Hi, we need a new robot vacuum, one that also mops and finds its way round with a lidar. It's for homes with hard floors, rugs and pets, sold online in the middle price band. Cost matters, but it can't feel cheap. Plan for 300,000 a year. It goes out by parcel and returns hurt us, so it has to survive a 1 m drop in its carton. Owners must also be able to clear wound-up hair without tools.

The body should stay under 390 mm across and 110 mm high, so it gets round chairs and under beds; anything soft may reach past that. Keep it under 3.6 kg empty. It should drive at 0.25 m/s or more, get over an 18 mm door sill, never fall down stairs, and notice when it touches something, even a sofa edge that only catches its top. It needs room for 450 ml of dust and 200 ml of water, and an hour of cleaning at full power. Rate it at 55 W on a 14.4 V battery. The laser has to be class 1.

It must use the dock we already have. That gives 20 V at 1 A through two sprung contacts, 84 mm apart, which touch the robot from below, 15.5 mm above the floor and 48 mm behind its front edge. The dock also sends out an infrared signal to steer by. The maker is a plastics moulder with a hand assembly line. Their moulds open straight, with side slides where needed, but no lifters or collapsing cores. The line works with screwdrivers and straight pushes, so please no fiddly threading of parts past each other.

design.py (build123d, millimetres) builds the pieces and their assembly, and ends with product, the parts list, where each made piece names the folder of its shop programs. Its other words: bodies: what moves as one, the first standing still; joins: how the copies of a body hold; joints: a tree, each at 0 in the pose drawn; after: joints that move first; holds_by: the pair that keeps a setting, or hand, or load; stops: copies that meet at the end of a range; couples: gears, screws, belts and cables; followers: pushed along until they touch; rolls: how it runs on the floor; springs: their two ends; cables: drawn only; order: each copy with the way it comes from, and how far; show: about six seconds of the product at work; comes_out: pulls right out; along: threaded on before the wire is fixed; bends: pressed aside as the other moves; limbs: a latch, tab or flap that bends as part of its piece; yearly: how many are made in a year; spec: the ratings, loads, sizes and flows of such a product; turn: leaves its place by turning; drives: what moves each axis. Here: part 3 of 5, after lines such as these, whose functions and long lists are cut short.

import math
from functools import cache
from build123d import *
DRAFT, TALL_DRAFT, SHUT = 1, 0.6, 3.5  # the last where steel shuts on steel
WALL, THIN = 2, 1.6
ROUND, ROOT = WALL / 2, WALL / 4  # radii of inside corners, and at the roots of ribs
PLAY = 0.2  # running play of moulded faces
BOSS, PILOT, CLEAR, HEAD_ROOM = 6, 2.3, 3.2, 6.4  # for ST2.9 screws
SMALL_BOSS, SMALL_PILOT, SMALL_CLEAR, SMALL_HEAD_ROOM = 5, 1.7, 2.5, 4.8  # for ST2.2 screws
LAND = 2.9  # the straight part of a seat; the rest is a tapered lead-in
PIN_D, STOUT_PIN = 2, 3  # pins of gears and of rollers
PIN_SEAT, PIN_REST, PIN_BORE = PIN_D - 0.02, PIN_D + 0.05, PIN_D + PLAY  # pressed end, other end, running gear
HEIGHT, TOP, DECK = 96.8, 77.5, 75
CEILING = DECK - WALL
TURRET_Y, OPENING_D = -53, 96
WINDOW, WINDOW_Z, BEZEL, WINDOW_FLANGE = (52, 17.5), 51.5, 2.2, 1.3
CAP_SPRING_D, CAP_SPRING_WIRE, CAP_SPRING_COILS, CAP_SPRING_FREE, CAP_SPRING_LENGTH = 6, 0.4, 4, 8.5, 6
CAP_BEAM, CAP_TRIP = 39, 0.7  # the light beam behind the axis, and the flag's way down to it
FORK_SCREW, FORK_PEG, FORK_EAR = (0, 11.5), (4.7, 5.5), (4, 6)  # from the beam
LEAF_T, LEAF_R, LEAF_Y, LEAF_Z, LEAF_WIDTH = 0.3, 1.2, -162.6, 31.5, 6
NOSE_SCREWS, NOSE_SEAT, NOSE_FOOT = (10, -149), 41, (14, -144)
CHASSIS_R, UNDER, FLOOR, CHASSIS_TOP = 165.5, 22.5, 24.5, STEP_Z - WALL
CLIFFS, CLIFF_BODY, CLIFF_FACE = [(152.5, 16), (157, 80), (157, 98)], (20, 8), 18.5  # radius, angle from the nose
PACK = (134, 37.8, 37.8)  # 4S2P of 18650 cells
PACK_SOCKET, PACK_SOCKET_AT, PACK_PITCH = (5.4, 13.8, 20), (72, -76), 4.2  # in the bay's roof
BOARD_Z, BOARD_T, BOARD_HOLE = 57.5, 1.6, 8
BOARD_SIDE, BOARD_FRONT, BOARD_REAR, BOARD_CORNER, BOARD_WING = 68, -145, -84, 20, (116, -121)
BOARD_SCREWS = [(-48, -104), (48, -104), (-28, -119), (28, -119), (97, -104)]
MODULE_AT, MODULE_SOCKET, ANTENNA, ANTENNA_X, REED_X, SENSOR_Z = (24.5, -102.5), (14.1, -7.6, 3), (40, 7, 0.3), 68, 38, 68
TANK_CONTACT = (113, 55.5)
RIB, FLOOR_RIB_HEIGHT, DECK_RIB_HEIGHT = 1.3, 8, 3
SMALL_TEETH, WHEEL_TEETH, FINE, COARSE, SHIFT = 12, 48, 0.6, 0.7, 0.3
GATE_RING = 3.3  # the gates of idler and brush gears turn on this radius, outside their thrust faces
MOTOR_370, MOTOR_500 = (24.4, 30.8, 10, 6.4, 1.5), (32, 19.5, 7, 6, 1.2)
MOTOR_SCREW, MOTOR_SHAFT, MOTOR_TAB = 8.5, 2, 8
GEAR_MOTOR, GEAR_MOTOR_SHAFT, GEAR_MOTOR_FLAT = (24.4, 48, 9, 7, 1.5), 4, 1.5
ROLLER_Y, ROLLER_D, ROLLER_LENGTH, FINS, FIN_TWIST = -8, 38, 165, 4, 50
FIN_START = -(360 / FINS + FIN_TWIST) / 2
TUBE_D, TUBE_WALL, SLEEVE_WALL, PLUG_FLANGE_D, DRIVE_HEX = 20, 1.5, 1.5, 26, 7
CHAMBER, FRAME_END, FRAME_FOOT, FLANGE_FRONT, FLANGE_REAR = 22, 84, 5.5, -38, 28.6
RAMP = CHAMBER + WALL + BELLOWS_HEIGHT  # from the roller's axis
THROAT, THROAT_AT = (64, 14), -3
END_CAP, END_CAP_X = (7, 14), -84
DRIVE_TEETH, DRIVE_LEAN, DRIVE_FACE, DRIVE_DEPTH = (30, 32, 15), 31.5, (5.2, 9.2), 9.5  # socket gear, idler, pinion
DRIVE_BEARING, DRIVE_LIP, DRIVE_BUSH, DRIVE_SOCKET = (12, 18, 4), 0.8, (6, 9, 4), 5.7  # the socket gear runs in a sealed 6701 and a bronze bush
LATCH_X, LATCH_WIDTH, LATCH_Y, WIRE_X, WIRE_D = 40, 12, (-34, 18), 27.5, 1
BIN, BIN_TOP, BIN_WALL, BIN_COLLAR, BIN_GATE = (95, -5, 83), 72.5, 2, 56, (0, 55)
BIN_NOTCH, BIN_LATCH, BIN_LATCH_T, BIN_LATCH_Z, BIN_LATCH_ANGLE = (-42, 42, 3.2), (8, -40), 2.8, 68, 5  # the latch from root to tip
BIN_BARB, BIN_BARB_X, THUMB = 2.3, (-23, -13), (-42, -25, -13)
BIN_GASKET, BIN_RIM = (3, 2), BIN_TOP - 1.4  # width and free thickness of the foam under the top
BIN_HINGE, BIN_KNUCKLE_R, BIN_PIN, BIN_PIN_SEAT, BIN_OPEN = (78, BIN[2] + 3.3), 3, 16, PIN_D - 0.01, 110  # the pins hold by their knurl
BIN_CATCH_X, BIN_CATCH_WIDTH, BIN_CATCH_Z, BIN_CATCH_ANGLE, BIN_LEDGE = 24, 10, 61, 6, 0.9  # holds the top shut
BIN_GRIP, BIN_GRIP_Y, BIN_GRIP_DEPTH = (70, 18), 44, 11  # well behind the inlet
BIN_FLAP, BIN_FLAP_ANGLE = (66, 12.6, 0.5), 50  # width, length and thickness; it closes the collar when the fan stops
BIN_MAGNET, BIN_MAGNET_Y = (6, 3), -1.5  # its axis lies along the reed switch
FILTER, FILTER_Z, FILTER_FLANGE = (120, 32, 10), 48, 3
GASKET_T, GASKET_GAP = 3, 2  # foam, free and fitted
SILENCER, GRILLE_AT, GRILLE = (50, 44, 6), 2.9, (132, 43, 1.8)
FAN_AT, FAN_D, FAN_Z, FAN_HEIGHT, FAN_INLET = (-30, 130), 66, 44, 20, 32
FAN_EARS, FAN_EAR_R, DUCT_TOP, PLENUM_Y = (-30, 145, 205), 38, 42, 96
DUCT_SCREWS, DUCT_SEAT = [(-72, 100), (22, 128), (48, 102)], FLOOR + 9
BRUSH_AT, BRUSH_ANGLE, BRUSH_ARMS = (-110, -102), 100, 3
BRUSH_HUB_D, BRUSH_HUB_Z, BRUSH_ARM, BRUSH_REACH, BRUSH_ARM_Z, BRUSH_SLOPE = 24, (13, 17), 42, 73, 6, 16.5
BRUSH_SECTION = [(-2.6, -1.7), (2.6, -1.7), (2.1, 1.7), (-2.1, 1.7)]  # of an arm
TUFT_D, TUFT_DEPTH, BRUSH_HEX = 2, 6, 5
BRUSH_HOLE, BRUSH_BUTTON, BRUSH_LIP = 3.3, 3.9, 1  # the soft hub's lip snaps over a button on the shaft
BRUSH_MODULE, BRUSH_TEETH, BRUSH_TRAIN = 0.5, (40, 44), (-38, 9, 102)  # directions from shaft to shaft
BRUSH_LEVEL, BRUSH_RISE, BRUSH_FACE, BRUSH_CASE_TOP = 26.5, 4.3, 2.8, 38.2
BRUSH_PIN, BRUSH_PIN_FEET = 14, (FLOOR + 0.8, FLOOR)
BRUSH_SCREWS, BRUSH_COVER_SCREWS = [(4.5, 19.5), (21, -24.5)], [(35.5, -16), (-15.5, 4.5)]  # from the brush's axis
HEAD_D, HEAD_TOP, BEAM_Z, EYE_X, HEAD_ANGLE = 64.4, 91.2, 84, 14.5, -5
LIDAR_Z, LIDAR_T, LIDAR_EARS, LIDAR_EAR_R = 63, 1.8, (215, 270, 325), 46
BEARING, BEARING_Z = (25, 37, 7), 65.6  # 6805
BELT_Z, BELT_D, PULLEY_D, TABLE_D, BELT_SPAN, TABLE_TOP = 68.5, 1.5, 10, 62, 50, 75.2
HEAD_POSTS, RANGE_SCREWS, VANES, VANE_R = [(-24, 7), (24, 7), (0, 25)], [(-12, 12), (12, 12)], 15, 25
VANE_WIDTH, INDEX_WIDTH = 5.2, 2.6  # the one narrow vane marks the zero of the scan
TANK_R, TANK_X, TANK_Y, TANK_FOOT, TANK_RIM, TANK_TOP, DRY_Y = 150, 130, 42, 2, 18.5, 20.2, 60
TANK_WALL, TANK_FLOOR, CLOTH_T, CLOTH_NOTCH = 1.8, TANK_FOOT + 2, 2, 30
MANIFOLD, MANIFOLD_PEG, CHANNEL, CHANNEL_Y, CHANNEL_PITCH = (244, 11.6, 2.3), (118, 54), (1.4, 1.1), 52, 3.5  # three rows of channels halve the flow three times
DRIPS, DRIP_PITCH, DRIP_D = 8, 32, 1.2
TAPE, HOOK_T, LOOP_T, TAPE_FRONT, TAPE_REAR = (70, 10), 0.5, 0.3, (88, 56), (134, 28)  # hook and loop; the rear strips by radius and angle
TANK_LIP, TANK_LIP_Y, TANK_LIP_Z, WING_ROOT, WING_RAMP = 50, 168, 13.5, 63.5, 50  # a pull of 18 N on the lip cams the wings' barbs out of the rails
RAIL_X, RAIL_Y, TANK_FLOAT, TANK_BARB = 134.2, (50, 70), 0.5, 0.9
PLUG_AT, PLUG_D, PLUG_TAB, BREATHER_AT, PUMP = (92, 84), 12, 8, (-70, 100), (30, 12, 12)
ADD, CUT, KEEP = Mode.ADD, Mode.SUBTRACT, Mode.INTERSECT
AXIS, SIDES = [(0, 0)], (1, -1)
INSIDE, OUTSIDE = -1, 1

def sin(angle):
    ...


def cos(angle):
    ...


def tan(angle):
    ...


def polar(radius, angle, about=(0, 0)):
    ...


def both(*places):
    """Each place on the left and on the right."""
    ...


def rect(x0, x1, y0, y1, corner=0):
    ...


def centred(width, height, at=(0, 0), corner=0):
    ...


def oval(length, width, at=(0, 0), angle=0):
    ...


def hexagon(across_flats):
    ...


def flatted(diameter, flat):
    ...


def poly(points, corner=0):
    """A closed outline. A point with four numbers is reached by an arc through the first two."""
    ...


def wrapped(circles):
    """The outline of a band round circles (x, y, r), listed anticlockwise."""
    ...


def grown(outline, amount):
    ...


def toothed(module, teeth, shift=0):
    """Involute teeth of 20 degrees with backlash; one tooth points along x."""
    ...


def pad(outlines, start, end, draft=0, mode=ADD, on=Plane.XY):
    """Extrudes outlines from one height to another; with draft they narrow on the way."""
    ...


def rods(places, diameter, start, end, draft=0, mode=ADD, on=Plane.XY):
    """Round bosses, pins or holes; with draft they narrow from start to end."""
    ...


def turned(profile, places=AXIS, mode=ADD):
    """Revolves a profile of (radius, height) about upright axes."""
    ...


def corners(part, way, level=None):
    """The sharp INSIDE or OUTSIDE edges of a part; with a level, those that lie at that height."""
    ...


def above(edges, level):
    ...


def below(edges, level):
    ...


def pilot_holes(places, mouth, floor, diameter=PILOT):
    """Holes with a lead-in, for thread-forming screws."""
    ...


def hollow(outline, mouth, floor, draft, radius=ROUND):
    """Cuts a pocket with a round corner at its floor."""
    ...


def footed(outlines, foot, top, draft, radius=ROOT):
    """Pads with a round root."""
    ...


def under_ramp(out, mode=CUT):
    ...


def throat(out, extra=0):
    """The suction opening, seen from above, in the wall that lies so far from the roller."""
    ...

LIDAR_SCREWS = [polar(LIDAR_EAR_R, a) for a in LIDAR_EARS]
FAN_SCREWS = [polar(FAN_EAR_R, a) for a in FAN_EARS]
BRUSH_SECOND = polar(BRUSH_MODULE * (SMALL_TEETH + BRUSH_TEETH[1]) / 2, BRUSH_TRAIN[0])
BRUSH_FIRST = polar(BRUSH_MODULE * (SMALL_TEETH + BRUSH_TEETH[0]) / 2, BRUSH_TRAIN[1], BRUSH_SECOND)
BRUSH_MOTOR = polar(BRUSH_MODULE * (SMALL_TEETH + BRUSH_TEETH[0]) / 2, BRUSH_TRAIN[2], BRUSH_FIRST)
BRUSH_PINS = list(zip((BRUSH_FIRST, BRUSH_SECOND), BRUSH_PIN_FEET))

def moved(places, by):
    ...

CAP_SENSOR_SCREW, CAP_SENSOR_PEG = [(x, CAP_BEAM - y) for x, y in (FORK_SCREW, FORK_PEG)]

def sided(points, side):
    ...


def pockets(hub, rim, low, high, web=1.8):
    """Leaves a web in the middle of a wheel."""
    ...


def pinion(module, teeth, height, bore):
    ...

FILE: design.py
def make_roller_pinion():
    with BuildPart() as gear:
        pad(toothed(COARSE, DRIVE_TEETH[2], SHIFT / 2), *DRIVE_FACE)
        pad(flatted(GEAR_MOTOR_SHAFT - 0.04, GEAR_MOTOR_FLAT - 0.02), *DRIVE_FACE, mode=CUT)
    return gear.part


# The roller's origin is its middle; z runs toward the drive.
def make_roller_tube():
    with BuildPart() as tube:
        rods(AXIS, TUBE_D, 1.5 - ROLLER_LENGTH / 2, ROLLER_LENGTH / 2 - 1.5)
        rods(AXIS, TUBE_D - 2 * TUBE_WALL, -ROLLER_LENGTH, ROLLER_LENGTH, mode=CUT)
    return tube.part


def make_roller_sleeve():
    half, skin = ROLLER_LENGTH / 2 - 1.5, TUBE_D / 2 + SLEEVE_WALL
    fin = poly([(skin - 0.8, -1.1), (ROLLER_D / 2 - 0.05, -0.5), (ROLLER_D / 2 - 0.05, 0.5), (skin - 0.8, 1.1)]).face()
    with BuildPart() as sleeve:
        with BuildPart() as fins:  # each fin is a V, with its point in the middle
            with PolarLocations(0, FINS, FIN_START):
                add(Solid.extrude_linear_with_rotation(fin, (0, 0, 0), (0, 0, half), FIN_TWIST))
            turned([(14, WIRE_X - 1.2), (21, WIRE_X - 1.5), (21, WIRE_X + 1.5), (14, WIRE_X + 1.2)], mode=CUT)  # clears the guard's wires
            mirror(fins.part, Plane.XY)
        rods(AXIS, 2 * skin, -half, half)
        rods(AXIS, TUBE_D, -half, half, mode=CUT)
    return sleeve.part


def roller_plug():
    """A flanged cup that is solvent-bonded into the tube's end; z = 0 is the tube's end."""
    r = TUBE_D / 2 - TUBE_WALL - 0.03
    turned([(0, 1.5), (PLUG_FLANGE_D / 2, 1.5), (PLUG_FLANGE_D / 2, 0), (r, 0), (r, -3), (r - 0.4, -8), (r - 1.7, -8), (r - 1.9, -0.3), (0, -0.3)])


def make_drive_plug():
    reach = FRAME_END + DRIVE_SOCKET - 0.4 - (ROLLER_LENGTH / 2 - 1.5)
    with BuildPart() as plug:
        roller_plug()
        pad(hexagon(DRIVE_HEX), 1.5, reach - 4)
        pad(hexagon(DRIVE_HEX), reach - 4, reach, 8)  # tapered, so that the roller tilts out of its socket
        rods(AXIS, 3.6, -0.3, reach - 1.6, DRAFT, CUT)
    return plug.part


def make_idle_plug():
    with BuildPart() as plug:
        roller_plug()
        rods(AXIS, 6.6, -0.3, -8, DRAFT)
        rods(AXIS, 6.6, 1.5, 2.8)
        rods(AXIS, STOUT_PIN - 0.04, -6.5, 2.8, mode=CUT)
    return plug.part


def make_end_cap():  # its origin is on the face toward the roller
    length, size = END_CAP
    with BuildPart() as cap:
        pad(centred(size, size, corner=1.5), 0, length, TALL_DRAFT)
        fillet(corners(cap.part, OUTSIDE, length), ROOT)
        pad(centred(size - 2.8, size - 2.8, corner=0.5), length, 1.5, DRAFT, CUT)
        rods(AXIS, 8.8, 1.5, length, DRAFT)
        turned([(0, 0), (3.3, 0), (2.97, 0.4), (2.97, 6), (2.2, 6), (2.2, length), (0, length)], mode=CUT)  # for a bush 3 x 6 x 6
    return cap.part


# ---------------------------------------------------------------- side brush; origins on its axis


def brush_case_outline(less=0):
    return wrapped([(0, 0, 13.8 - less), (*BRUSH_SECOND, 12.8 - less), (*BRUSH_FIRST, 12.8 - less), (*BRUSH_MOTOR, 12.8 - less)])


def brush_lid(more=0):
    return [brush_case_outline(-0.1 - more), *[wrapped([(*near, 5 + more), (*at, 3 + more)]) for near, at in zip((BRUSH_FIRST, AXIS[0]), BRUSH_COVER_SCREWS)]]


def brush_ears(more=0):
    return [wrapped([(*BRUSH_SECOND, 6 + more), (*at, 4 + more)]) for at in BRUSH_SCREWS]


def make_brush_case():
    floor = FLOOR + THIN
    with BuildPart() as case:
        pad(brush_lid() + brush_ears(), BRUSH_CASE_TOP - WALL, BRUSH_CASE_TOP)
        rods(BRUSH_COVER_SCREWS, SMALL_BOSS + 0.2, BRUSH_CASE_TOP - WALL, BRUSH_CASE_TOP - 6.4, DRAFT)
        pilot_holes(BRUSH_COVER_SCREWS, BRUSH_CASE_TOP, BRUSH_CASE_TOP - 5.2, SMALL_PILOT)
        pad(brush_case_outline(), BRUSH_CASE_TOP - WALL, FLOOR, DRAFT)
        pad(brush_case_outline(1.5), BRUSH_CASE_TOP, floor, TALL_DRAFT, CUT)
        rods(AXIS, 11.2, FLOOR, FLOOR - 2.9, DRAFT)
        rods(AXIS, 10, floor, BRUSH_LEVEL - 0.1)
        rods([BRUSH_FIRST], 4.4, floor, BRUSH_LEVEL + BRUSH_RISE - 0.1, DRAFT)
        rods([BRUSH_SECOND], 4.4, FLOOR - 1, BRUSH_LEVEL - 0.1)
        rods(AXIS, 7.1 + PLAY, BRUSH_LEVEL, FLOOR - 4, DRAFT, CUT)
        for at, foot in BRUSH_PINS:
            rods([at], PIN_SEAT, foot, BRUSH_CASE_TOP, mode=CUT)
        rods(BRUSH_SCREWS, CLEAR, FLOOR, BRUSH_CASE_TOP, mode=CUT)
    return case.part


BRUSH_MOTOR_SCREWS = [polar(MOTOR_SCREW, BRUSH_TRAIN[2] + a, BRUSH_MOTOR) for a in (90, -90)]


def make_brush_cover():
    top = BRUSH_CASE_TOP + WALL
    with BuildPart() as cover:
        pad(brush_lid(), BRUSH_CASE_TOP, top)
        rods([BRUSH_SECOND], 4.4, BRUSH_CASE_TOP, BRUSH_LEVEL + BRUSH_RISE + BRUSH_FACE + 0.1, DRAFT)
        for at, foot in BRUSH_PINS:
            rods([at], PIN_REST, BRUSH_LEVEL, foot + BRUSH_PIN + 0.05, mode=CUT)
        relief = [(GATE_RING - 1.1, BRUSH_CASE_TOP), (GATE_RING + 1.1, BRUSH_CASE_TOP), (GATE_RING + 0.8, BRUSH_CASE_TOP + 0.4), (GATE_RING - 0.8, BRUSH_CASE_TOP + 0.4)]
        turned(relief, [BRUSH_FIRST], CUT)  # for the gear's gate
        rods(AXIS, 5 + PLAY, BRUSH_CASE_TOP, top, mode=CUT)
        rods([BRUSH_MOTOR], MOTOR_500[3] + 0.1, BRUSH_CASE_TOP, top, mode=CUT)
        rods(BRUSH_MOTOR_SCREWS, 2.2, BRUSH_CASE_TOP, top, mode=CUT)
        rods(BRUSH_COVER_SCREWS, SMALL_CLEAR, BRUSH_CASE_TOP, top, mode=CUT)
    return cover.part


def make_brush_pinion():
    return pinion(BRUSH_MODULE, SMALL_TEETH, BRUSH_FACE + 0.8, MOTOR_SHAFT - 0.04)


def make_brush_gear():
    with BuildPart() as gear:
        pad(toothed(BRUSH_MODULE, SMALL_TEETH, SHIFT), 0, BRUSH_RISE)
        pad(toothed(BRUSH_MODULE, BRUSH_TEETH[0], -SHIFT), BRUSH_RISE, BRUSH_RISE + BRUSH_FACE)
        pockets(4, 7.8, BRUSH_RISE, BRUSH_RISE + BRUSH_FACE)
        rods(AXIS, PIN_BORE, 0, 10, mode=CUT)
    return gear.part


def make_brush_shaft():
    high, shoulder, tip = BRUSH_LEVEL + BRUSH_RISE - 0.5, FLOOR - 3.5, BRUSH_HUB_Z[0] + 3.6
    with BuildPart() as shaft:
        pad(toothed(BRUSH_MODULE, BRUSH_TEETH[1], -SHIFT), BRUSH_LEVEL, high)
        pockets(5, 8.8, BRUSH_LEVEL, high)
        rods(AXIS, 7, BRUSH_LEVEL, shoulder, 0.5)
        pad(hexagon(BRUSH_HEX), shoulder, tip, TALL_DRAFT)
        rods(AXIS, 6.2, high, BRUSH_CASE_TOP - 0.1, TALL_DRAFT)
        rods(AXIS, 5, BRUSH_CASE_TOP - 0.1, BRUSH_CASE_TOP + WALL)
        rods(AXIS, 3, BRUSH_CASE_TOP + WALL, tip + THIN, TALL_DRAFT, CUT)
        neck, head, lip = BRUSH_HOLE / 2 - 0.1, BRUSH_BUTTON / 2, tip - BRUSH_LIP
        turned([(0, tip), (neck, tip), (neck, lip), (head, lip - 0.6), (head, lip - 0.9), (head - 0.8, lip - 1.8), (0, lip - 1.8)])  # ramps on and off
    return shaft.part


def arm_plane():
    """At the end of an arm; z points out along it, x across."""
    return Plane((BRUSH_ARM, 0, BRUSH_ARM_Z), x_dir=(0, 1, 0), z_dir=(cos(BRUSH_SLOPE), 0, -sin(BRUSH_SLOPE)))


def brush_blank():
    (low, high), r = BRUSH_HUB_Z, BRUSH_HUB_D / 2
    with BuildPart() as brush:
        turned([(0, low), (r - 5, low), (r - 2, low + 0.6, r, low + 2), (r - 0.2, high), (5.2, high), (5, FLOOR - 3.5), (0, FLOOR - 3.5)])
        with BuildPart(mode=Mode.PRIVATE) as arm:
            pad(poly(BRUSH_SECTION), 0, r - 2.6 - BRUSH_ARM - 1, on=arm_plane())
        with PolarLocations(0, BRUSH_ARMS):
            add(arm.part)
        pad(hexagon(BRUSH_HEX + 0.1), FLOOR - 3.5, low + 3.6, TALL_DRAFT, CUT)
        rods(AXIS, SMALL_HEAD_ROOM, low, low + 3.6 - BRUSH_LIP, mode=CUT)
        rods(AXIS, BRUSH_HOLE, low, high, mode=CUT)
    return brush.part


def make_side_brush():
    with BuildPart() as brush:
        add(brush_blank())
        for k in range(BRUSH_ARMS):  # drilled for the tufts
            rods(AXIS, TUFT_D, 0, -TUFT_DEPTH - 0.5, mode=CUT, on=Plane(Rot(Z=360 * k / BRUSH_ARMS) * arm_plane().location))
    return brush.part


def make_bristle_tuft():
    stations = [(BRUSH_ARM + 8, 3.7, 4, 1.3), (BRUSH_ARM + 17, 1.8, 6, 1), (BRUSH_ARM + 25, 0.8, 7.6, 0.9), (BRUSH_REACH, 0.5, 8.6, 0.8)]
    with BuildPart() as tuft:
        rods(AXIS, TUFT_D + 0.1, -TUFT_DEPTH, 0.3, on=arm_plane())
        with BuildSketch(arm_plane().offset(0.2)):
            Ellipse(1.5, 1)
        for reach, z, width, thickness in stations:
            with BuildSketch(Plane((reach, 0, z), x_dir=(0, 1, 0), z_dir=(1, 0, 0))):
                Ellipse(width / 2, thickness / 2)
        loft()
    return tuft.part


# ---------------------------------------------------------------- lidar; origins on its axis


def make_lidar_base():
    top, motor, r = LIDAR_Z + LIDAR_T, (-BELT_SPAN, 0), BEARING[1] / 2
    with BuildPart() as base:
        pad([wrapped([(0, 0, 34), (*motor, 13)]), *[wrapped([(0, 0, 12), (*at, 4.2)]) for at in LIDAR_SCREWS]], LIDAR_Z, top)
        seat = [(r - 1.7, top), (r - 1.6, BEARING_Z), (r + 0.08, BEARING_Z), (r + 0.08, BEARING_Z + LAND), (r + 0.2, BEARING_Z + 6.2)]
        turned([*seat, (r + 1.9, BEARING_Z + 6.2), (r + 2.1, top)])  # the 6805 bearing is bonded into this seat
        fillet(corners(base.part, INSIDE, top), 0.4 * LIDAR_T)
        fillet(corners(base.part, INSIDE, BEARING_Z), 0.3)  # the most that a 6805's corner allows
        pad([Rot(Z=360 * k / VANES) * centred(1.2, VANE_WIDTH if k else INDEX_WIDTH, (VANE_R, 0)) for k in range(VANES)], top, top + 4, DRAFT)  # for the speed sensor
        # the turret cap's sensor hangs under the rear edge
        pad(rect(-7, 7, CAP_SENSOR_SCREW[1], CAP_BEAM - 2.6, 1), LIDAR_Z, top)
        rods([CAP_SENSOR_SCREW], SMALL_BOSS, LIDAR_Z, LIDAR_Z - FORK_EAR[0], DRAFT)
        pilot_holes([CAP_SENSOR_SCREW], LIDAR_Z - FORK_EAR[0], LIDAR_Z + 1.05, SMALL_PILOT)
        rods([CAP_SENSOR_PEG], 2, LIDAR_Z, LIDAR_Z - 2.5)
        rods(AXIS, 5, LIDAR_Z, top, mode=CUT)
        rods([motor], DC_MOTOR_BOSS + 0.1, LIDAR_Z, top, mode=CUT)
        rods([(-BELT_SPAN, MOTOR_SCREW), (-BELT_SPAN, -MOTOR_SCREW)], 2.2, LIDAR_Z, top, mode=CUT)
        rods(LIDAR_SCREWS, CLEAR, LIDAR_Z, top, mode=CUT)
    return base.part


def make_cap_spring():
    with BuildPart() as spring:
        rods(AXIS, CAP_SPRING_D, 0, CAP_SPRING_LENGTH)
        rods(AXIS, CAP_SPRING_D - 2 * CAP_SPRING_WIRE, 0, CAP_SPRING_LENGTH, mode=CUT)
    return spring.part


def make_turntable():
    under, r, groove, race = TABLE_TOP - LIDAR_T, BEARING[0] / 2, (TABLE_D - BELT_D) / 2, BEARING_Z + BEARING[2]
    with BuildPart() as table:
        spigot = [(r - 2, TABLE_TOP), (r - 1.9, BEARING_Z + 0.6), (r - 0.2, BEARING_Z + 0.6), (r - 0.07, race - LAND), (r - 0.07, race), (r + 1.4, race), (r + 1.5, under)]
        skirt = [(groove - 1.8, under), (groove - 1.6, BELT_Z - 2), (groove + 1.7, BELT_Z - 2), (groove + 1.7, BELT_Z - 1), (groove, BELT_Z - 0.8), (groove, BELT_Z + 0.9),
            (groove - 0.1, TABLE_TOP)]
        turned(spigot + skirt)
        fillet(corners(table.part, OUTSIDE, TABLE_TOP).sort_by(SortBy.RADIUS)[-1], LIDAR_T + ROOT)
        fillet(corners(table.part, INSIDE, under) + corners(table.part, INSIDE, BELT_Z - 0.8), BELT_D / 2 - 0.05)
        pad(centred(6.2, 4.2, (VANE_R, 0)), under, under - 1, mode=CUT)  # seat of the speed sensor
        rods(HEAD_POSTS, SMALL_BOSS + 0.2, TABLE_TOP, HEAD_TOP - THIN, TALL_DRAFT)
        pilot_holes(HEAD_POSTS, HEAD_TOP - THIN, HEAD_TOP - THIN - 6.5, SMALL_PILOT)
        rods(HEAD_POSTS, 2.8, under, HEAD_TOP - THIN - 7.7, TALL_DRAFT, CUT)
        rods([(VANE_R, 0)], 2.4, under, TABLE_TOP, mode=CUT)  # for the speed sensor's lead
        rods(RANGE_SCREWS, SMALL_BOSS, TABLE_TOP, TABLE_TOP + 4, DRAFT)
        pilot_holes(RANGE_SCREWS, TABLE_TOP + 4, under, SMALL_PILOT)
    return table.part


def eyes(mode=CUT, reach=50):
    """The receiver's and the laser's opening."""
    pad(oval(15, 7.6, (-EYE_X, BEAM_Z)), 20, reach, -DRAFT, mode, Plane.XZ)
    rods([(EYE_X, BEAM_Z)], 7, 20, reach, -DRAFT, mode, Plane.XZ)


HEAD_INSIDE = [(HEAD_D / 2 - 1.5, BELT_Z + 0.9), (HEAD_D / 2 - 1.9, HEAD_TOP - THIN), (0, HEAD_TOP - THIN)]


def make_lidar_head():
    r, rim = HEAD_D / 2, HEAD_INSIDE[0][1]
    with BuildPart() as head:  # its rim is the upper flange of the belt's groove
        turned([(0, HEAD_TOP), (r - 1.6, HEAD_TOP), (r - 0.8, HEAD_TOP - 0.3, r - 0.4, HEAD_TOP - 1.2), (r, rim), *HEAD_INSIDE])
        fillet(corners(head.part, INSIDE), THIN / 2)
        eyes()
        rods(HEAD_POSTS, SMALL_CLEAR, HEAD_TOP - THIN, HEAD_TOP, mode=CUT)
    return head.part


def make_lidar_pulley():
    groove, r = (PULLEY_D - BELT_D) / 2, PULLEY_D / 2 + 0.9
    with BuildPart() as pulley:
        turned([(0.98, -2.2), (r, -2.2), (r, -1.2), (groove, -0.8), (groove, 0.8), (r, 1.2), (r, 2.2), (0.98, 2.2)])
        turned([(2.1, 2.2), (3.2, 2.2), (3.15, -0.6), (2.15, -0.6)], mode=CUT)
    return pulley.part


# ---------------------------------------------------------------- bin and air path

# The filter's place: on the bin's rear wall, z pointing to the rear, y down.
AT_FILTER = Pos(0, BIN[2] - (BIN_TOP - FILTER_Z) * tan(TALL_DRAFT), FILTER_Z) * Rot(X=-90 - TALL_DRAFT)


def filter_window(mode=CUT):
    pad(centred(*FILTER[:2], corner=2), -BIN_WALL - 0.5, 30, mode=mode, on=Plane(AT_FILTER))


def bin_outline(less=0):
    left, right, back = BIN_NOTCH
    with BuildSketch() as outline:
        add(rect(less - BIN[0], BIN[0] - less, BIN[1] + less, BIN[2] - less, max(4 - less, 1)))
        add(rect(left - less, right + less, BIN[1] - 1, back + less), mode=CUT)  # room for latch, catch and magnet
    return outline.sketch

def bin_pin_hole(diameter, start, end, mode=CUT):
    rods([(BIN_HINGE[1], BIN_RIM)], diameter, start, end, mode=mode, on=Plane.YZ)


def make_bin():
    chin, (_, y), r, wall = RAMP + WALL + GASKET_GAP, BIN_HINGE, BIN_KNUCKLE_R, BIN_NOTCH[2]
    knuckle = poly([(BIN[2] - 1, BIN_RIM), (BIN[2] - 1, BIN_RIM - r), (y, BIN_RIM - r), (y + r, BIN_RIM, y - r, BIN_RIM)])
    with BuildPart() as tub:
        pad(bin_outline(), BIN_TOP, FLOOR, TALL_DRAFT)
        under_ramp(chin)
        fillet(corners(tub.part, INSIDE), ROUND)
        fillet(below(corners(tub.part, OUTSIDE), FILTER_Z), ROUND + BIN_WALL)
        with BuildPart(mode=CUT) as room:
            pad(bin_outline(BIN_WALL), BIN_TOP, FLOOR + BIN_WALL, TALL_DRAFT)
            under_ramp(chin + BIN_WALL)
            fillet(below(corners(room.part, OUTSIDE), BIN_TOP), ROUND)
        pad(centred(300, 300), BIN_RIM, TOP, mode=CUT)
        with BuildPart() as collar:  # it keeps the dirt from falling back
            pad(throat(chin + 1, 2.2), FLOOR, BIN_COLLAR, TALL_DRAFT)
            under_ramp(chin + BIN_WALL, ADD)
            fillet(corners(collar.part, INSIDE), ROUND)
            pad(centred(THROAT[0] + 10, 20, (0, wall + 11)), FLOOR, BIN_COLLAR, mode=KEEP)
            under_ramp(chin + 0.5)
        pad(throat(chin + 1, 0.2), 36, BIN_COLLAR, TALL_DRAFT, CUT)
        filter_window()
        pad(rect(BIN_CATCH_X - BIN_CATCH_WIDTH / 2, BIN_CATCH_X + BIN_CATCH_WIDTH / 2, wall - BIN_LEDGE, wall + 0.5), BIN_RIM, BIN_CATCH_Z, TALL_DRAFT)  # ledge of the catch
        for x, _ in both(BIN_HINGE):
            for side in SIDES:
                pad(knuckle, x + side * (BIN_PIN / 4 + 2 * PLAY), x + side * BIN_PIN / 2, on=Plane.YZ)
            bin_pin_hole(BIN_PIN_SEAT, x - BIN_PIN, x + BIN_PIN)
    return tub.part


BIN_TAIL = polar((BIN_HINGE[1] - BIN[2]) * math.sqrt(2), BIN_OPEN - 135, (BIN_HINGE[1], BIN_RIM))  # of the top's knuckles: it lands on the bin's wall when the top is open
CATCH_FACE = [(BIN_NOTCH[2] - BIN_LEDGE - PLAY, BIN_TOP), (BIN_NOTCH[2] - BIN_LEDGE - 0.1, BIN_CATCH_Z), (BIN_NOTCH[2] - 0.1, BIN_CATCH_Z)]


def catch_wide(profile, mode=ADD):
    """A profile of (y, z) between the leaning flanks of the top's catch."""
    with BuildPart() as tab:
        pad(poly(profile), BIN_CATCH_X - BIN_CATCH_WIDTH, BIN_CATCH_X + BIN_CATCH_WIDTH, on=Plane.YZ)
        pad(centred(BIN_CATCH_WIDTH + 0.8, 12, (BIN_CATCH_X, BIN_NOTCH[2])), BIN_TOP + BIN_WALL, BIN_CATCH_Z - 3, SHUT, KEEP)
    add(tab.part, mode=mode)


def catch_window(mode=CUT):
    """It frees the catch's hook."""
    (back, _), (tip, hook), face = CATCH_FACE[0], CATCH_FACE[-1], BIN_TOP + BIN_WALL
    catch_wide([(back, face), *CATCH_FACE, (tip + (face - hook) * tan(SHUT), face)], mode)


def make_bin_top():
    (root, end), front, wall, face = BIN_LATCH, BIN[1], BIN_NOTCH[2], BIN_TOP + BIN_WALL
    grip, y, r = centred(*BIN_GRIP, (0, BIN_GRIP_Y), 6), BIN_HINGE[1], BIN_KNUCKLE_R
    knuckle = poly([(BIN[2] - 1, face), (BIN[2] - 1, BIN_TOP), (y - r, BIN_TOP), (y - r, BIN_RIM), (*polar(r, 225, (y, BIN_RIM)), y, BIN_RIM - r), BIN_TAIL, (y + r, BIN_TOP), (y + 1.5, face)])
    with BuildPart() as top:
        pad(bin_outline(), BIN_TOP, face)
        pad(bin_outline(BIN_GASKET[0] + ROOT), BIN_TOP, BIN_TOP - 4, DRAFT)  # a rib stiffens it along the gasket
        pad(bin_outline(BIN_GASKET[0] + ROOT + RIB), BIN_TOP - 4, BIN_TOP, DRAFT, CUT)
        fillet(corners(top.part, INSIDE, BIN_TOP), ROOT)
        footed([grown(grip, BIN_WALL)], BIN_TOP, BIN_TOP - BIN_GRIP_DEPTH, 3, ROUND)  # the fingers go into this well, and the thumb onto the latch
        fillet(corners(top.part, OUTSIDE, BIN_TOP - BIN_GRIP_DEPTH), ROUND + BIN_WALL)
        hollow(grip, face, BIN_TOP - BIN_GRIP_DEPTH + BIN_WALL, 3)
        for x, _ in both(BIN_HINGE):
            pad(knuckle, x - BIN_PIN / 4, x + BIN_PIN / 4, on=Plane.YZ)
            bin_pin_hole(PIN_BORE, x - BIN_PIN, x + BIN_PIN)
        # the latch: a blade whose barb clicks under the deck; the thumb pushes its tip back
        pad(rect(root, BIN_NOTCH[1], front, wall), BIN_TOP, face)
        pad(rect(end, root + 5, front, front + BIN_LATCH_T), face, BIN_LATCH_Z, DRAFT)
        catch = CEILING - 0.15
        barb = [(front + 0.5, BIN_LATCH_Z), (front + 0.5, catch), (front - BIN_BARB, catch), (front - BIN_BARB, catch - 0.7)]
        pad(poly(barb), *BIN_BARB_X, on=Plane.YZ)
        # the catch: a tab that hooks under the bin's ledge; a fingertip under its ramp frees it and lifts the top
        (back, _), (tip, _), low = CATCH_FACE[0], CATCH_FACE[-1], BIN_CATCH_Z - 2.5
        catch_wide([*CATCH_FACE, (tip, BIN_CATCH_Z - 0.4), (back - 0.4, low), (back - 1.2, low), (back - 1.35, BIN_TOP)])
        catch_window()
        cheeks = [centred(1.2, BIN_MAGNET[0], (REED_X + side * (BIN_MAGNET[1] / 2 + 0.62), BIN_MAGNET_Y)) for side in SIDES]  # the magnet is glued between them
        pad(cheeks, BIN_TOP, BIN_TOP - BIN_MAGNET[0], TALL_DRAFT)
    return top.part


def make_bin_gasket():
    with BuildPart() as gasket:
        pad(bin_outline(), 0, BIN_GASKET[1])
        pad(bin_outline(BIN_GASKET[0]), 0, BIN_GASKET[1], mode=CUT)
    return gasket.part


def make_bin_flap():
    """Glued to the bin's front wall. Its free shape lies on the collar; it is drawn as the suction holds it."""
    (width, length, thickness), low, high = BIN_FLAP, BIN_COLLAR + 0.1, BIN_COLLAR + 6
    wall = lambda z: BIN_NOTCH[2] + BIN_WALL + (BIN_TOP - z) * tan(TALL_DRAFT)
    root = wall(low) + thickness, low
    tip = polar(length, BIN_FLAP_ANGLE, root)
    blade = [root, tip, polar(thickness, BIN_FLAP_ANGLE + 90, tip), (root[0], low + thickness / cos(BIN_FLAP_ANGLE))]
    with BuildPart() as flap:
        pad(poly([(wall(high), high), (wall(low), low), *blade, (root[0], high)]), -width / 2, width / 2, on=Plane.YZ)
    return flap.part


def make_filter_gasket():
    with BuildPart() as gasket:
        pad(centred(FILTER[0] + 2 * FILTER_FLANGE, FILTER[1] + 2 * FILTER_FLANGE, corner=3), 0, GASKET_T)
        pad(centred(FILTER[0] - 4, FILTER[1] - 4, corner=2), 0, GASKET_T, mode=CUT)
    return gasket.part


def make_grille():
    width, height, thickness = GRILLE
    with BuildPart() as grille:
        with BuildSketch():
            Rectangle(width, height)
            with GridLocations((FILTER[0] - 2.4) / 10, (FILTER[1] - 2.4) / 2, 10, 2):
                Rectangle((FILTER[0] - 2.4) / 10 - 1.6, (FILTER[1] - 2.4) / 2 - 1.6, mode=CUT)
        extrude(amount=thickness)
        tongues = [centred(1.2, 30, at) for at in both((width / 2 - 3.6, 0))] + [centred(100, 1.2, (0, 2.8 - height / 2))]
        pad(tongues, thickness, thickness + 1.5, DRAFT)  # locate it in the duct for welding
    return grille.part


def duct_plan(more):
    """The plenum behind the grille and the low hood under the fan, so far outside their inner faces."""
    half = GRILLE[0] / 2 - 2.4
    return rect(-half - more, half + more, BIN[2], PLENUM_Y - 1.8 + more), wrapped([(8 - half, BIN[2], 7 + more), (half - 24, BIN[2], 7 + more), (*FAN_AT, FAN_D / 2 - 3 + more)])


def duct_room(more):
    with BuildPart() as room:
        for outline, top in zip(duct_plan(more), (FILTER_Z + GRILLE[1] / 2 - 2, DUCT_TOP - 1.8)):
            with BuildPart() as box:
                pad(outline, FLOOR + GASKET_GAP, top + more, TALL_DRAFT)
                fillet(above(corners(box.part, OUTSIDE), FLOOR + GASKET_GAP), ROUND + more)
        if more:
            fillet([edge for edge in corners(room.part, INSIDE) if (edge @ 0.5).Y > BIN[2] + GRILLE_AT], ROUND)
    return room.part


def make_duct_gasket():
    """Lies on the chassis under the rim of duct and grille."""
    middle = BIN[2] + GRILLE_AT + 0.4
    with BuildPart() as gasket:
        for more, front, mode in ((2.6, middle - 1.7, ADD), (-1.2, middle + 2.1, CUT)):
            with BuildSketch():
                add(list(duct_plan(more)))
                add(rect(-100, 100, 0, front), mode=CUT)
            extrude(amount=GASKET_T, mode=mode)
    return gasket.part


def before_grille(mode=CUT):
    pad(centred(300, 200), GRILLE_AT + GRILLE[2], -60, mode=mode, on=Plane(AT_FILTER))


def duct_ears():
    """For the duct's screws and the fan's."""
    anchors = [(-55, 100), (-5, 128), (30, 95), *[FAN_AT] * len(FAN_SCREWS)]
    return [wrapped([(*at, 4), (*anchor, 4)]) for at, anchor in zip(DUCT_SCREWS + moved(FAN_SCREWS, FAN_AT), anchors)]


def make_fan_duct():
    ears, seat = moved(FAN_SCREWS, FAN_AT), DUCT_SEAT
    with BuildPart() as duct:
        add(duct_room(1.8))
        pad(duct_ears(), seat, seat + WALL)
        rods(ears, BOSS + 0.2, seat + WALL, FAN_Z, TALL_DRAFT)
        with BuildPart(mode=CUT):  # the fan's bosses stay closed toward the air
            add(duct_room(0))
            rods(ears, BOSS + 0.2, DUCT_TOP, seat, TALL_DRAFT, CUT)
        before_grille()
        pilot_holes(ears, FAN_Z, seat + 1.2)
        rods(DUCT_SCREWS, CLEAR, seat, seat + WALL, mode=CUT)
        rods([FAN_AT], FAN_INLET + 2, DUCT_TOP - 2, DUCT_TOP, mode=CUT)
    return duct.part


def make_fan_gasket():
    with BuildPart() as gasket:
        rods(AXIS, FAN_INLET + 18, 0, GASKET_T)
        rods(AXIS, FAN_INLET + 4, 0, GASKET_T, mode=CUT)
    return gasket.part


def make_silencer():
    with BuildPart() as foam:
        pad(centred(*SILENCER[:2], corner=1), 0, SILENCER[2])
    return foam.part


# ---------------------------------------------------------------- water tank


def tank_outline(less=0):
    x, r = TANK_X - less, TANK_R - less
    y = math.sqrt(r * r - x * x)
    return poly([(-x, TANK_Y + less), (x, TANK_Y + less), (x, y), (0, r, -x, y)])


PUMP_AT, PUMP_FOOT = (0, DRY_Y - PUMP[1] / 2 - 1.5), TANK_FLOOR + MANIFOLD[2]
FEED_AT = (0, CHANNEL_Y + CHANNEL_PITCH)
DRIP_HOLES = [((k - (DRIPS - 1) / 2) * DRIP_PITCH, CHANNEL_Y - CHANNEL_PITCH) for k in range(DRIPS)]
TAPE_PLACES = [Pos(k * TAPE_FRONT[0], TAPE_FRONT[1]) for k in (-1, 0, 1)] + [Rot(Z=side * TAPE_REAR[1]) * Pos(0, TAPE_REAR[0]) for side in SIDES]


def make_tank_tray():
    floor = TANK_FLOOR
    with BuildPart() as tray:
        pad(tank_outline(), TANK_RIM, TANK_FOOT, DRAFT)
        fillet(corners(tray.part, OUTSIDE, TANK_FOOT), ROUND + TANK_WALL)
        pad(tank_outline(TANK_WALL), TANK_RIM, floor, DRAFT, CUT)
        pad(rect(1 - TANK_X, TANK_X - 1, DRY_Y - 0.8, DRY_Y + 0.8), floor, TANK_RIM, TALL_DRAFT)  # the dry bay of pump and contacts lies ahead of it
        fillet(corners(tray.part, INSIDE), ROUND)
        pad([oval(36, 1.5, (x, 96), 90) for x in (-45, 0, 45)], floor, TANK_RIM, TALL_DRAFT)  # baffles
        fillet(corners(tray.part, INSIDE, floor), ROOT)
        pad(centred(8, 4, (0, DRY_Y)), floor, TANK_RIM, -DRAFT, CUT)  # for the pump's inlet
        rods(both(MANIFOLD_PEG), 2, floor, floor + 2)
        rods(DRIP_HOLES, DRIP_D, TANK_FOOT, floor, mode=CUT)
        pad([place * centred(TAPE[0] + 0.6, TAPE[1] + 0.6) for place in TAPE_PLACES], TANK_FOOT, TANK_FOOT + HOOK_T + LOOP_T, mode=CUT)
    return tray.part


def make_manifold():
    """Welded on the tray's floor. Every drip hole has the same length of channel from the pump."""
    width, depth = CHANNEL
    with BuildPart() as manifold:
        pad(centred(*MANIFOLD[:2], (0, CHANNEL_Y), 1), 0, MANIFOLD[2])
        with BuildSketch():
            forks, y, reach = [0], FEED_AT[1], DRIPS * DRIP_PITCH / 4
            while len(forks) < DRIPS:
                add([centred(2 * reach + width, width, (x, y)) for x in forks])
                forks = [x + side * reach for x in forks for side in SIDES]
                if len(forks) < DRIPS:
                    add([centred(width, CHANNEL_PITCH, (x, y - CHANNEL_PITCH / 2)) for x in forks])
                y, reach = y - CHANNEL_PITCH, reach / 2
        extrude(amount=depth, mode=CUT)
        rods([FEED_AT], 2.55, 0, MANIFOLD[2], mode=CUT)  # the pump's nozzle is glued in
        rods(both(MANIFOLD_PEG), 2 + PLAY, 0, MANIFOLD[2], mode=CUT)
    return manifold.part


def make_tank_top():
    (front, rear), edge, (x, y) = RAIL_Y, RAIL_X - PLAY, PLUG_AT
    barb, tip = RAIL_X + TANK_BARB, TANK_Y + 2
    crest = front - 0.1 - TANK_BARB / tan(WING_RAMP)
    wing = [(TANK_X - 2, WING_ROOT), (TANK_X + 1.6, WING_ROOT), (TANK_X + 1.6, tip), (edge - 0.6, tip), (barb, crest - 0.6), (barb, crest),
        (edge, crest + (barb - edge) / tan(WING_RAMP)), (edge, rear + 2), (TANK_X - 2, rear + 7)]
    recess = lambda more: oval(PLUG_D + 6 + 2 * (PLUG_TAB + more), PLUG_D + 6 + 2 * more, (x - PLUG_TAB, y))
    with BuildPart() as top:
        pad([tank_outline(), *[poly(sided(wing, side)) for side in SIDES]], TANK_RIM, TANK_TOP)  # the wings run in the rails and click in ahead of them
        pad(rect(-TANK_LIP / 2, TANK_LIP / 2, TANK_R - 10, TANK_LIP_Y, 4), TANK_RIM, TANK_TOP)  # a lip under the robot's rear edge, to pull it out by
        pad(rect(4 - TANK_LIP / 2, TANK_LIP / 2 - 4, TANK_LIP_Y - THIN, TANK_LIP_Y), TANK_RIM, TANK_LIP_Z, DRAFT)
        keys = [Rot(Z=a) * rect(TANK_R - TANK_WALL - 1.6, TANK_R - TANK_WALL - 0.4, -4, 4) for a in (45, 90, 135)]
        pad(keys + [centred(30, 1.2, at) for at in both((60, TANK_Y + TANK_WALL + 0.8))], TANK_RIM, TANK_RIM - 2, DRAFT)  # locate it for welding
        pad(recess(1.5), TANK_RIM, TANK_RIM - THIN)
        pad(recess(0), TANK_TOP, TANK_RIM, mode=CUT)
        rods([PLUG_AT], PLUG_D, TANK_RIM, TANK_RIM - THIN, mode=CUT)
        rods([BREATHER_AT], 8.6, TANK_TOP, TANK_TOP - 0.4, mode=CUT)
        rods([BREATHER_AT], 2, TANK_TOP, TANK_RIM, mode=CUT)
        rods(both(TANK_CONTACT), 6, TANK_TOP, TANK_TOP - 0.5, mode=CUT)
        rods(both(TANK_CONTACT), 2.5, TANK_TOP, TANK_RIM, mode=CUT)
        for at, _ in both(TANK_CONTACT):  # ramps lift the contact pins
            pad(poly([(TANK_Y, TANK_TOP - 0.7), (TANK_Y + 3, TANK_TOP), (TANK_Y, TANK_TOP)]), at - 4, at + 4, mode=CUT, on=Plane.YZ)
    return top.part


def make_tank_plug():
    r = PLUG_D / 2
    with BuildPart() as plug:
        pad(wrapped([(0, 0, r + 2.6), (-r - PLUG_TAB + 2, 0, 4)]), 0, 1.5)  # with a tab to pull
        turned([(r - 1.7, 0), (r + 0.3, 0), (r + 0.3, -THIN - 0.1), (r + 0.6, -THIN - 0.5), (r - 0.4, -4), (r - 1.6, -4)])  # its bead catches under the tank's top
    return plug.part


def make_mop_cloth():
    with BuildPart() as cloth:
        pad(tank_outline(2), 0, CLOTH_T)
        rods([(0, TANK_R - 2)], CLOTH_NOTCH, 0, CLOTH_T, mode=CUT)  # a finger peels it off here
    return cloth.part


def board_outline():
    (reach, front), nose = BOARD_WING, [(BOARD_SIDE - BOARD_CORNER, BOARD_FRONT), (BOARD_SIDE, BOARD_FRONT + BOARD_CORNER)]
    return poly([(-BOARD_SIDE, BOARD_REAR), *sided(nose, -1), *nose, (BOARD_SIDE, front), (reach - BOARD_CORNER, front), (reach, front + BOARD_CORNER), (reach, BOARD_REAR)], 1)


def make_main_board():
    with BuildPart() as board:
        pad(board_outline(), 0, BOARD_T)
        rods(BOARD_SCREWS, SMALL_CLEAR, 0, BOARD_T, mode=CUT)
        rods([(0, TURRET_Y - LIDAR_EAR_R)], BOARD_HOLE, 0, BOARD_T, mode=CUT)  # for a boss of the lidar
    return board.part


# ---------------------------------------------------------------- bought parts


def screw(diameter, length, head, height, point):
    r = diameter / 2
    with BuildPart() as body:
        turned([(0, -length), (r * 0.2 if point > 1 else r - point, -length), (r, point - length), (r, 0), (head / 2, 0), (head / 2, height * 0.45), (head * 0.3, height), (0, height)])
        pad([centred(head * 0.5, head * 0.11), centred(head * 0.11, head * 0.5)], height * 0.4, height, mode=CUT)
    return body.part


def make_screw():
    return screw(2.9, 9.5, 5.5, 2.4, 2.3)


def make_small_screw():
    return screw(2.2, 6.5, 4.2, 1.8, 1.8)


def make_cap_screw():
    with BuildPart() as body:
        add(make_small_screw())
        rods(AXIS, 7, 0, 0.5)
    return body.part


def make_motor_screw():
    return screw(2, 4, 4, 1.6, 0.25)


def make_wheel_screw():
    return screw(3, 6, 5.6, 2.4, 0.35)


def ring(bore, outside, length, edge=0.2):
    with BuildPart() as body:
        turned([(bore / 2, 0), (outside / 2 - edge, 0), (outside / 2, edge), (outside / 2, length - edge), (outside / 2 - edge, length), (bore / 2, length)])
    return body.part


def dowel(diameter, length):
    with BuildPart() as pin:
        rods(AXIS, diameter, 0, length)
        chamfer(pin.edges().filter_by(GeomType.CIRCLE), 0.2)
    return pin.part


def motor_can(size, shaft=MOTOR_SHAFT, through=False):
    """The face lies on z = 0 and the can below; two M2 holes lie along y."""
    diameter, length, _, boss, high = size
    r = diameter / 2
    with BuildPart() as can:
        turned([(0, high), (boss / 2, high), (boss / 2, 0), (r - 0.8, 0), (r, -0.8), (r, 2.5 - length), (r - 0.5, 2.5 - length), (r - 0.5, -length), (boss / 2, -length),
            (boss / 2, -length - 1.5), (0, -length - 1.5)])
        pad([centred(0.5, 1.6, at) for at in both((MOTOR_TAB, 0))], -length, -length - 2.8)
        rods([(0, MOTOR_SCREW), (0, -MOTOR_SCREW)], 2, 0, -3, mode=CUT)
        rods(AXIS, shaft + 0.04, high, -length - 2 if through else -8, mode=CUT)
    return can.part


def motor_shaft(size, diameter=MOTOR_SHAFT, rear=-7.9):
    with BuildPart() as shaft:
        turned([(0, rear), (diameter / 2, rear), (diameter / 2, size[2] - 0.2), (diameter / 2 - 0.2, size[2]), (0, size[2])])
        if diameter > MOTOR_SHAFT:
            pad(rect(GEAR_MOTOR_FLAT, 5, -5, 5), size[4] + 0.3, size[2], mode=CUT)
    return shaft.part


def make_battery():
    length, width, height = PACK
    with BuildPart() as pack:
        pad(centred(width, height, (0, height / 2), 9.4), -length / 2, length / 2, on=Plane.YZ)
        chamfer(pack.faces().filter_by(Axis.X).edges(), 1)
    return pack.part


def make_cliff_sensor():
    length, width = CLIFF_BODY
    with BuildPart() as sensor:
        pad(centred(length - 0.2, width - 0.2, corner=0.5), CLIFF_FACE, FLOOR)
        pad(centred(length + 3, width + 1.4, corner=1), FLOOR, FLOOR + 6)
        for side in SIDES:  # barbs on sprung walls
            pad(poly(sided([(length / 2 - 0.2, UNDER - 2.5), (length / 2 + 0.4, UNDER - 0.4), (length / 2 + 0.4, UNDER), (length / 2 - 0.2, UNDER)], side)), -2, 2, on=Plane.XZ)
        pad([centred(1, 6, at) for at in both((length / 2 - 1.5, 0))], CLIFF_FACE, FLOOR + 4, mode=CUT)
        rods(both((3.5, 0)), 4.4, CLIFF_FACE, CLIFF_FACE + 1, mode=CUT)
    return sensor.part


def make_dock_receiver():
    seat = NOSE_SEAT + LEAF_T
    with BuildPart() as receiver:
        pad(rect(-NOSE_FOOT[0], NOSE_FOOT[0], -155, NOSE_FOOT[1] - 1), seat, seat + 1.5)
        pad(rect(-21, 21, -160, -153, 1), seat, WINDOW_Z + 6)
        rods([(x, WINDOW_Z) for x in (-13, 0, 13)], 6.5, 160, 162, on=Plane.XZ)
        rods(both(NOSE_SCREWS), SMALL_CLEAR, seat, seat + 1.5, mode=CUT)
    return receiver.part


def make_contact_pin():
    with BuildPart() as pin:
        turned([(0, TANK_TOP), (0.6, TANK_TOP), (1.2, TANK_TOP + 0.8), (1.2, UNDER), (2.9, UNDER), (2.9, UNDER + 0.8), (2, UNDER + 0.8), (2, FLOOR + 3.8), (0.6, FLOOR + 3.8),
            (0.6, FLOOR + 6), (0, FLOOR + 6)])
    return pin.part


def make_bump_sensor():  # its origin is under the beam
    with BuildPart() as sensor:
        pad(rect(-7, 7, -2.5, 8.5, 0.5), 0, FORK_EAR[1])
        pad(rect(-2.5, 2.5, -3, 5.5), 0, FORK_EAR[1], mode=CUT)
        pad(oval(12, 6, (0, FORK_SCREW[1] - 3), 90), *FORK_EAR)
        rods([FORK_SCREW], SMALL_CLEAR, *FORK_EAR, mode=CUT)
        rods([FORK_PEG], 2.1, 0, 3, mode=CUT)
    return sensor.part


def make_pack_socket():  # with the pack's plug in it; its origin is on the bay's roof
    width, length, height = PACK_SOCKET
    with BuildPart() as socket:
        pad(centred(width, length, corner=0.5), -height, 0)
        pad(centred(width + 2, length + 2, corner=1), 0, 1.2)
        for side in SIDES:  # barbs on sprung walls
            pad(poly(sided([(width / 2 - 0.1, -WALL - 2.5), (width / 2 + 0.5, -WALL - 0.4), (width / 2 + 0.5, -WALL), (width / 2 - 0.1, -WALL)], side)), -2, 2, on=Plane.XZ)
        pad([centred(0.8, 6, at) for at in both((width / 2 - 1.2, 0))], -8, 1.2, mode=CUT)
    return socket.part


def make_contact_stud():
    with BuildPart() as stud:
        turned([(0, TANK_TOP), (2.9, TANK_TOP), (2.9, TANK_TOP - 0.5), (1.2, TANK_TOP - 0.5), (1.2, TANK_TOP - 4), (0, TANK_TOP - 4)])
    return stud.part


def make_pump():
    length, width, height = PUMP
    inlet, outlet, z = DRY_Y - PUMP_AT[1], FEED_AT[1] - PUMP_AT[1], PUMP_FOOT + 3
    with BuildPart() as pump:
        pad(centred(length, width, corner=2), PUMP_FOOT, PUMP_FOOT + height)
        pad(centred(8, 4, (0, inlet)), TANK_FLOOR, TANK_RIM, -DRAFT)
        rods([(0, outlet)], 2.5, PUMP_FOOT, TANK_FLOOR + CHANNEL[1] + 0.1)
        rods([(0, outlet)], 1.5, z + 1, TANK_FLOOR, mode=CUT)
        rods([(0, inlet)], 1.6, z + 1, TANK_FLOOR + 0.6, mode=CUT)
        rods([(0, z)], 1.4, -outlet, -inlet, mode=CUT, on=Plane.XZ)
        rods([(0, TANK_FLOOR + 1.5)], 1.4, -inlet, -inlet - 3, mode=CUT, on=Plane.XZ)
    return pump.part


def tape(thickness):
    with BuildPart() as strip:
        pad(centred(*TAPE), 0, thickness)
    return strip.part


def make_filter_seal():  # 1.7 thick, and 0.3 larger all round than the bin's window
    width, height, _ = FILTER
    with BuildPart() as seal:
        pad(centred(width + 0.6, height + 0.6, corner=2.3), -BIN_WALL + 0.1, -0.2)
        pad(centred(width - 2.4, height - 2.4, corner=0.8), -BIN_WALL, 0, mode=CUT)
    return seal.part


def make_filter():
    width, height, depth = FILTER
    with BuildPart() as pack:
        pad(centred(width - 0.4, height - 0.4, corner=1.8), -depth + 1, 0)
        add(make_filter_seal(), mode=CUT)
        pad(centred(width + 2 * FILTER_FLANGE, height + 2 * FILTER_FLANGE, corner=3), 0, 1, 45)  # its bevel slides past the gasket
        pad(centred(width - 4, height - 4), -depth, 1, mode=CUT)
        pleats = [(2 - width / 2 + k * (width - 4) / 40, -0.8 - (depth - 2.6) * (k % 2)) for k in range(41)]
        pad(poly(pleats + [(x, z + 0.8) for x, z in reversed(pleats)]), 2 - height / 2, height / 2 - 2, on=Plane.XZ)
    return pack.part


def make_filter_mesh():  # keeps hair and fluff off the pleats
    width, height, depth = FILTER
    with BuildPart() as mesh:
        pad(centred(width - 0.4, height - 0.4, corner=1.8), 1 - depth, 0.8 - depth)
    return mesh.part


def make_blower_case():
    r, top = FAN_D / 2, FAN_Z + FAN_HEIGHT
    with BuildPart() as case:
        turned([(0, FAN_Z), (r - 3, FAN_Z), (r, FAN_Z + 3), (r, top - 3), (r - 3, top), (19, top), (19, top + 4), (0, top + 4)])
        pad(rect(0, r + 8, r - 19, r - 0.5), FAN_Z + 3, top - 3)
        pad([wrapped([(0, 0, 6), (*at, 4)]) for at in FAN_SCREWS], FAN_Z, FAN_Z + WALL)
        rods(AXIS, FAN_D - 3, FAN_Z + 3, top - 3, mode=CUT)
        pad(rect(0, r + 8, r - 17.5, r - 2), FAN_Z + 4.5, top - 4.5, mode=CUT)
        rods(AXIS, FAN_INLET, FAN_Z, FAN_Z + 3, mode=CUT)
        rods(AXIS, 3.04, top - 3, top + 3, mode=CUT)
        rods(FAN_SCREWS, CLEAR, FAN_Z, FAN_Z + WALL, mode=CUT)
        pad(centred(10, 5, (-12, -10)), top + 4, top + 7)  # socket of its driver
    return case.part


def make_blower_impeller():
    top = FAN_Z + FAN_HEIGHT
    blade = poly([polar(13, 0), (*polar(19.5, 24), *polar(26, 40)), polar(26, 42), (*polar(19.5, 27), *polar(13, 5))])
    with BuildPart() as impeller:
        turned([(0, top - 9), (9, top - 5), (26.2, top - 5), (26.2, top - 3.5), (1.5, top - 3.5), (1.5, top + 2.9), (0, top + 2.9)])
        pad([Rot(Z=40 * k) * blade for k in range(9)], top - 5, FAN_Z + 3.6)
    return impeller.part


def make_range_module():
    seat = TABLE_TOP + 4
    with BuildPart() as module:
        pad(rect(-18, 18, -6, 16, 2), seat, seat + 1.2)
        pad(poly([(-20, -15), (20, -15), (18, 2), (-18, 2)]), seat, BEAM_Z + 5)
        rods([(-EYE_X, BEAM_Z)], 9, 15, 22, on=Plane.XZ)
        rods([(EYE_X, BEAM_Z)], 6, 15, 23, on=Plane.XZ)
        rods(RANGE_SCREWS, SMALL_CLEAR, seat, seat + 1.2, mode=CUT)
    return module.part


def make_fork_sensor():
    under = TABLE_TOP - LIDAR_T
    with BuildPart() as fork:
        pad(centred(6, 4, (VANE_R, 0)), under, LIDAR_Z + LIDAR_T + 1.5)
        pad(centred(2.6, 4, (VANE_R, 0)), LIDAR_Z, LIDAR_Z + LIDAR_T + 5, mode=CUT)
    return fork.part


def make_belt():
    small, large = PULLEY_D / 2, TABLE_D / 2
    with BuildPart() as belt:
        path = wrapped([(0, 0, large), (-BELT_SPAN, 0, small)]).wire()
        with BuildSketch(Plane(path @ 0, z_dir=path % 0)):
            Circle(BELT_D / 2)
        sweep(path=path)
    return belt.part


def make_breather():
    with BuildPart() as membrane:
        rods(AXIS, 8, 0, 0.3)
    return membrane.part


def make_reed_switch():
    with BuildPart() as switch:
        pad(centred(16, 4, corner=1), 0, 3)
    return switch.part


def make_antenna():
    with BuildPart() as antenna:
        pad(centred(*ANTENNA[:2], corner=1), 0, ANTENNA[2])
        pad(centred(4, 2.4), ANTENNA[2], 1.4)  # solder joint of its lead
    return antenna.part


SWITCH_L, SWITCH_H, SWITCH_T = 12.8, 6.5, 5.8  # case
SWITCH_BELOW, SWITCH_PITCH, SWITCH_HOLE = 1.5, 6.5, 2  # mounting holes: above the case's foot, apart, across
SWITCH_HX, SWITCH_HY = -5.4, 5.3  # lever's hinge, from between the holes
SWITCH_REACH, SWITCH_WIDE, SWITCH_LIFT, SWITCH_SWING = 10.8, 3.2, 12.5, 10.5  # lever: length, width, slope at rest, swing
SWITCH_PX, SWITCH_PD = -1.5, 1.6  # plunger
SWITCH_TX, SWITCH_TERM_W, SWITCH_TERM_L, SWITCH_TERM_T = [-5.08, 0, 5.08], 1.2, 3.5, 0.5  # terminals


def make_switch_case():
    top = SWITCH_H - SWITCH_BELOW
    with BuildPart() as case:
        with Locations((0, top - SWITCH_H / 2, SWITCH_T / 2)):
            Box(SWITCH_L, SWITCH_H, SWITCH_T)
        chamfer(case.edges().filter_by(Axis.Z), 0.4)
        with Locations((-SWITCH_PITCH / 2, 0, SWITCH_T / 2), (SWITCH_PITCH / 2, 0, SWITCH_T / 2)):
            Cylinder(SWITCH_HOLE / 2, SWITCH_T, mode=Mode.SUBTRACT)
        with Locations((SWITCH_PX, top - 1.4, SWITCH_T / 2)):
            Box(SWITCH_PD + 0.9, 2.8, SWITCH_PD + 0.1, mode=Mode.SUBTRACT)  # the plunger's guide
        with Locations((SWITCH_HX, SWITCH_HY, SWITCH_T / 2)):
            Cylinder(0.65, SWITCH_WIDE + 0.2, mode=Mode.SUBTRACT)  # groove for the lever's hinge
        with BuildSketch(Plane.XY.offset(SWITCH_T - 1.2)):
            with Locations((0, top - SWITCH_H / 2)):
                Rectangle(SWITCH_L, SWITCH_H)
                Rectangle(SWITCH_L - 0.4, SWITCH_H - 0.4, mode=Mode.SUBTRACT)
        extrude(amount=0.15, mode=Mode.SUBTRACT)  # joint of case and cover
    return case.part


def make_switch_lever():
    under = (SWITCH_PX - SWITCH_HX) * math.tan(math.radians(SWITCH_LIFT)) + SWITCH_HY  # the lever's height over the plunger
    foot = SWITCH_H - SWITCH_BELOW - 1
    with BuildPart() as lever:
        with Locations(Location((SWITCH_HX, SWITCH_HY, SWITCH_T / 2), (0, 0, SWITCH_LIFT))):
            Cylinder(0.6, SWITCH_WIDE)  # rolled end, the hinge
            with Locations((SWITCH_REACH / 2, 0, 0)):
                Box(SWITCH_REACH, 0.3, SWITCH_WIDE)
        with Locations(Location((SWITCH_PX, (under - 0.1 + foot) / 2, SWITCH_T / 2), (90, 0, 0))):
            Cylinder(SWITCH_PD / 2, under - 0.1 - foot)  # the plunger, which follows the lever
    return lever.part


def make_switch_terminals():
    with BuildPart() as tabs:
        with Locations(*[(x, -SWITCH_BELOW - SWITCH_TERM_L / 2, SWITCH_T / 2) for x in SWITCH_TX]):
            Box(SWITCH_TERM_T, SWITCH_TERM_L, SWITCH_TERM_W)
    return tabs.part


SPEAKER_D = 28  # outside diameter
SPEAKER_H = 5  # depth over all
SPEAKER_RIM = 2  # width of the gasket on the rim
SPEAKER_RIM_H = 0.6  # gasket thickness
SPEAKER_TRAY = 2.6  # basket depth, gasket's face to floor
SPEAKER_FLOOR = 22  # diameter of the basket's floor
SPEAKER_CUP = 13.5  # magnet cup diameter
SPEAKER_VENT = 2.2  # vents in the floor


def make_speaker_basket():
    a, b, g = SPEAKER_D / 2 - SPEAKER_RIM - 0.8, SPEAKER_FLOOR / 2, -SPEAKER_RIM_H
    with BuildPart() as basket:
        with BuildSketch(Plane.XZ):  # 0.5 mm sheet, pressed to a tray with a flat rim
            with BuildLine():
                Polyline((0, -SPEAKER_TRAY), (b, -SPEAKER_TRAY), (a, g), (SPEAKER_D / 2, g), (SPEAKER_D / 2, g - 0.5), (a + 0.5, g - 0.5), (b + 0.4, -SPEAKER_TRAY - 0.5),
                    (0, -SPEAKER_TRAY - 0.5), close=True)
            make_face()
        revolve(axis=Axis.Z)
        with PolarLocations((SPEAKER_CUP + SPEAKER_FLOOR) / 4, 6):
            Cylinder(SPEAKER_VENT / 2, 100, mode=Mode.SUBTRACT)
        with Locations((0, 0, -SPEAKER_H)):
            Cylinder(SPEAKER_CUP / 2, SPEAKER_H - SPEAKER_TRAY, align=(Align.CENTER, Align.CENTER, Align.MIN))  # the magnet in its cup
        fillet(basket.edges().group_by(Axis.Z)[0], 0.5)
    return basket.part


def make_speaker_cone():
    a, g, c = SPEAKER_D / 2 - SPEAKER_RIM, -SPEAKER_RIM_H, SPEAKER_CUP * 0.36
    roll, low = 0.07 * SPEAKER_D, -SPEAKER_TRAY + 0.6
    with BuildPart() as cone:
        with BuildSketch(Plane.XZ):  # rim, roll, cone and dome: one curve drawn twice, 0.25 mm apart
            with BuildLine():
                for up in (0, 0.25):
                    Line((a - 0.02, g + up), (a - 0.8, g + up))
                    ThreePointArc((a - 0.8, g + up), (a - 0.8 - roll / 2, g + up + 0.1 * roll), (a - 0.8 - roll, g + up))
                    Line((a - 0.8 - roll, g + up), (c, low + up))
                    ThreePointArc((c, low + up), (c / 2, low + up + 0.19 * c), (0, low + up + 0.25 * c))
                Line((a - 0.02, g), (a - 0.02, g + 0.25))
                Line((0, low + 0.25 * c), (0, low + 0.25 * c + 0.25))
            make_face()
        revolve(axis=Axis.Z)
    return cone.part
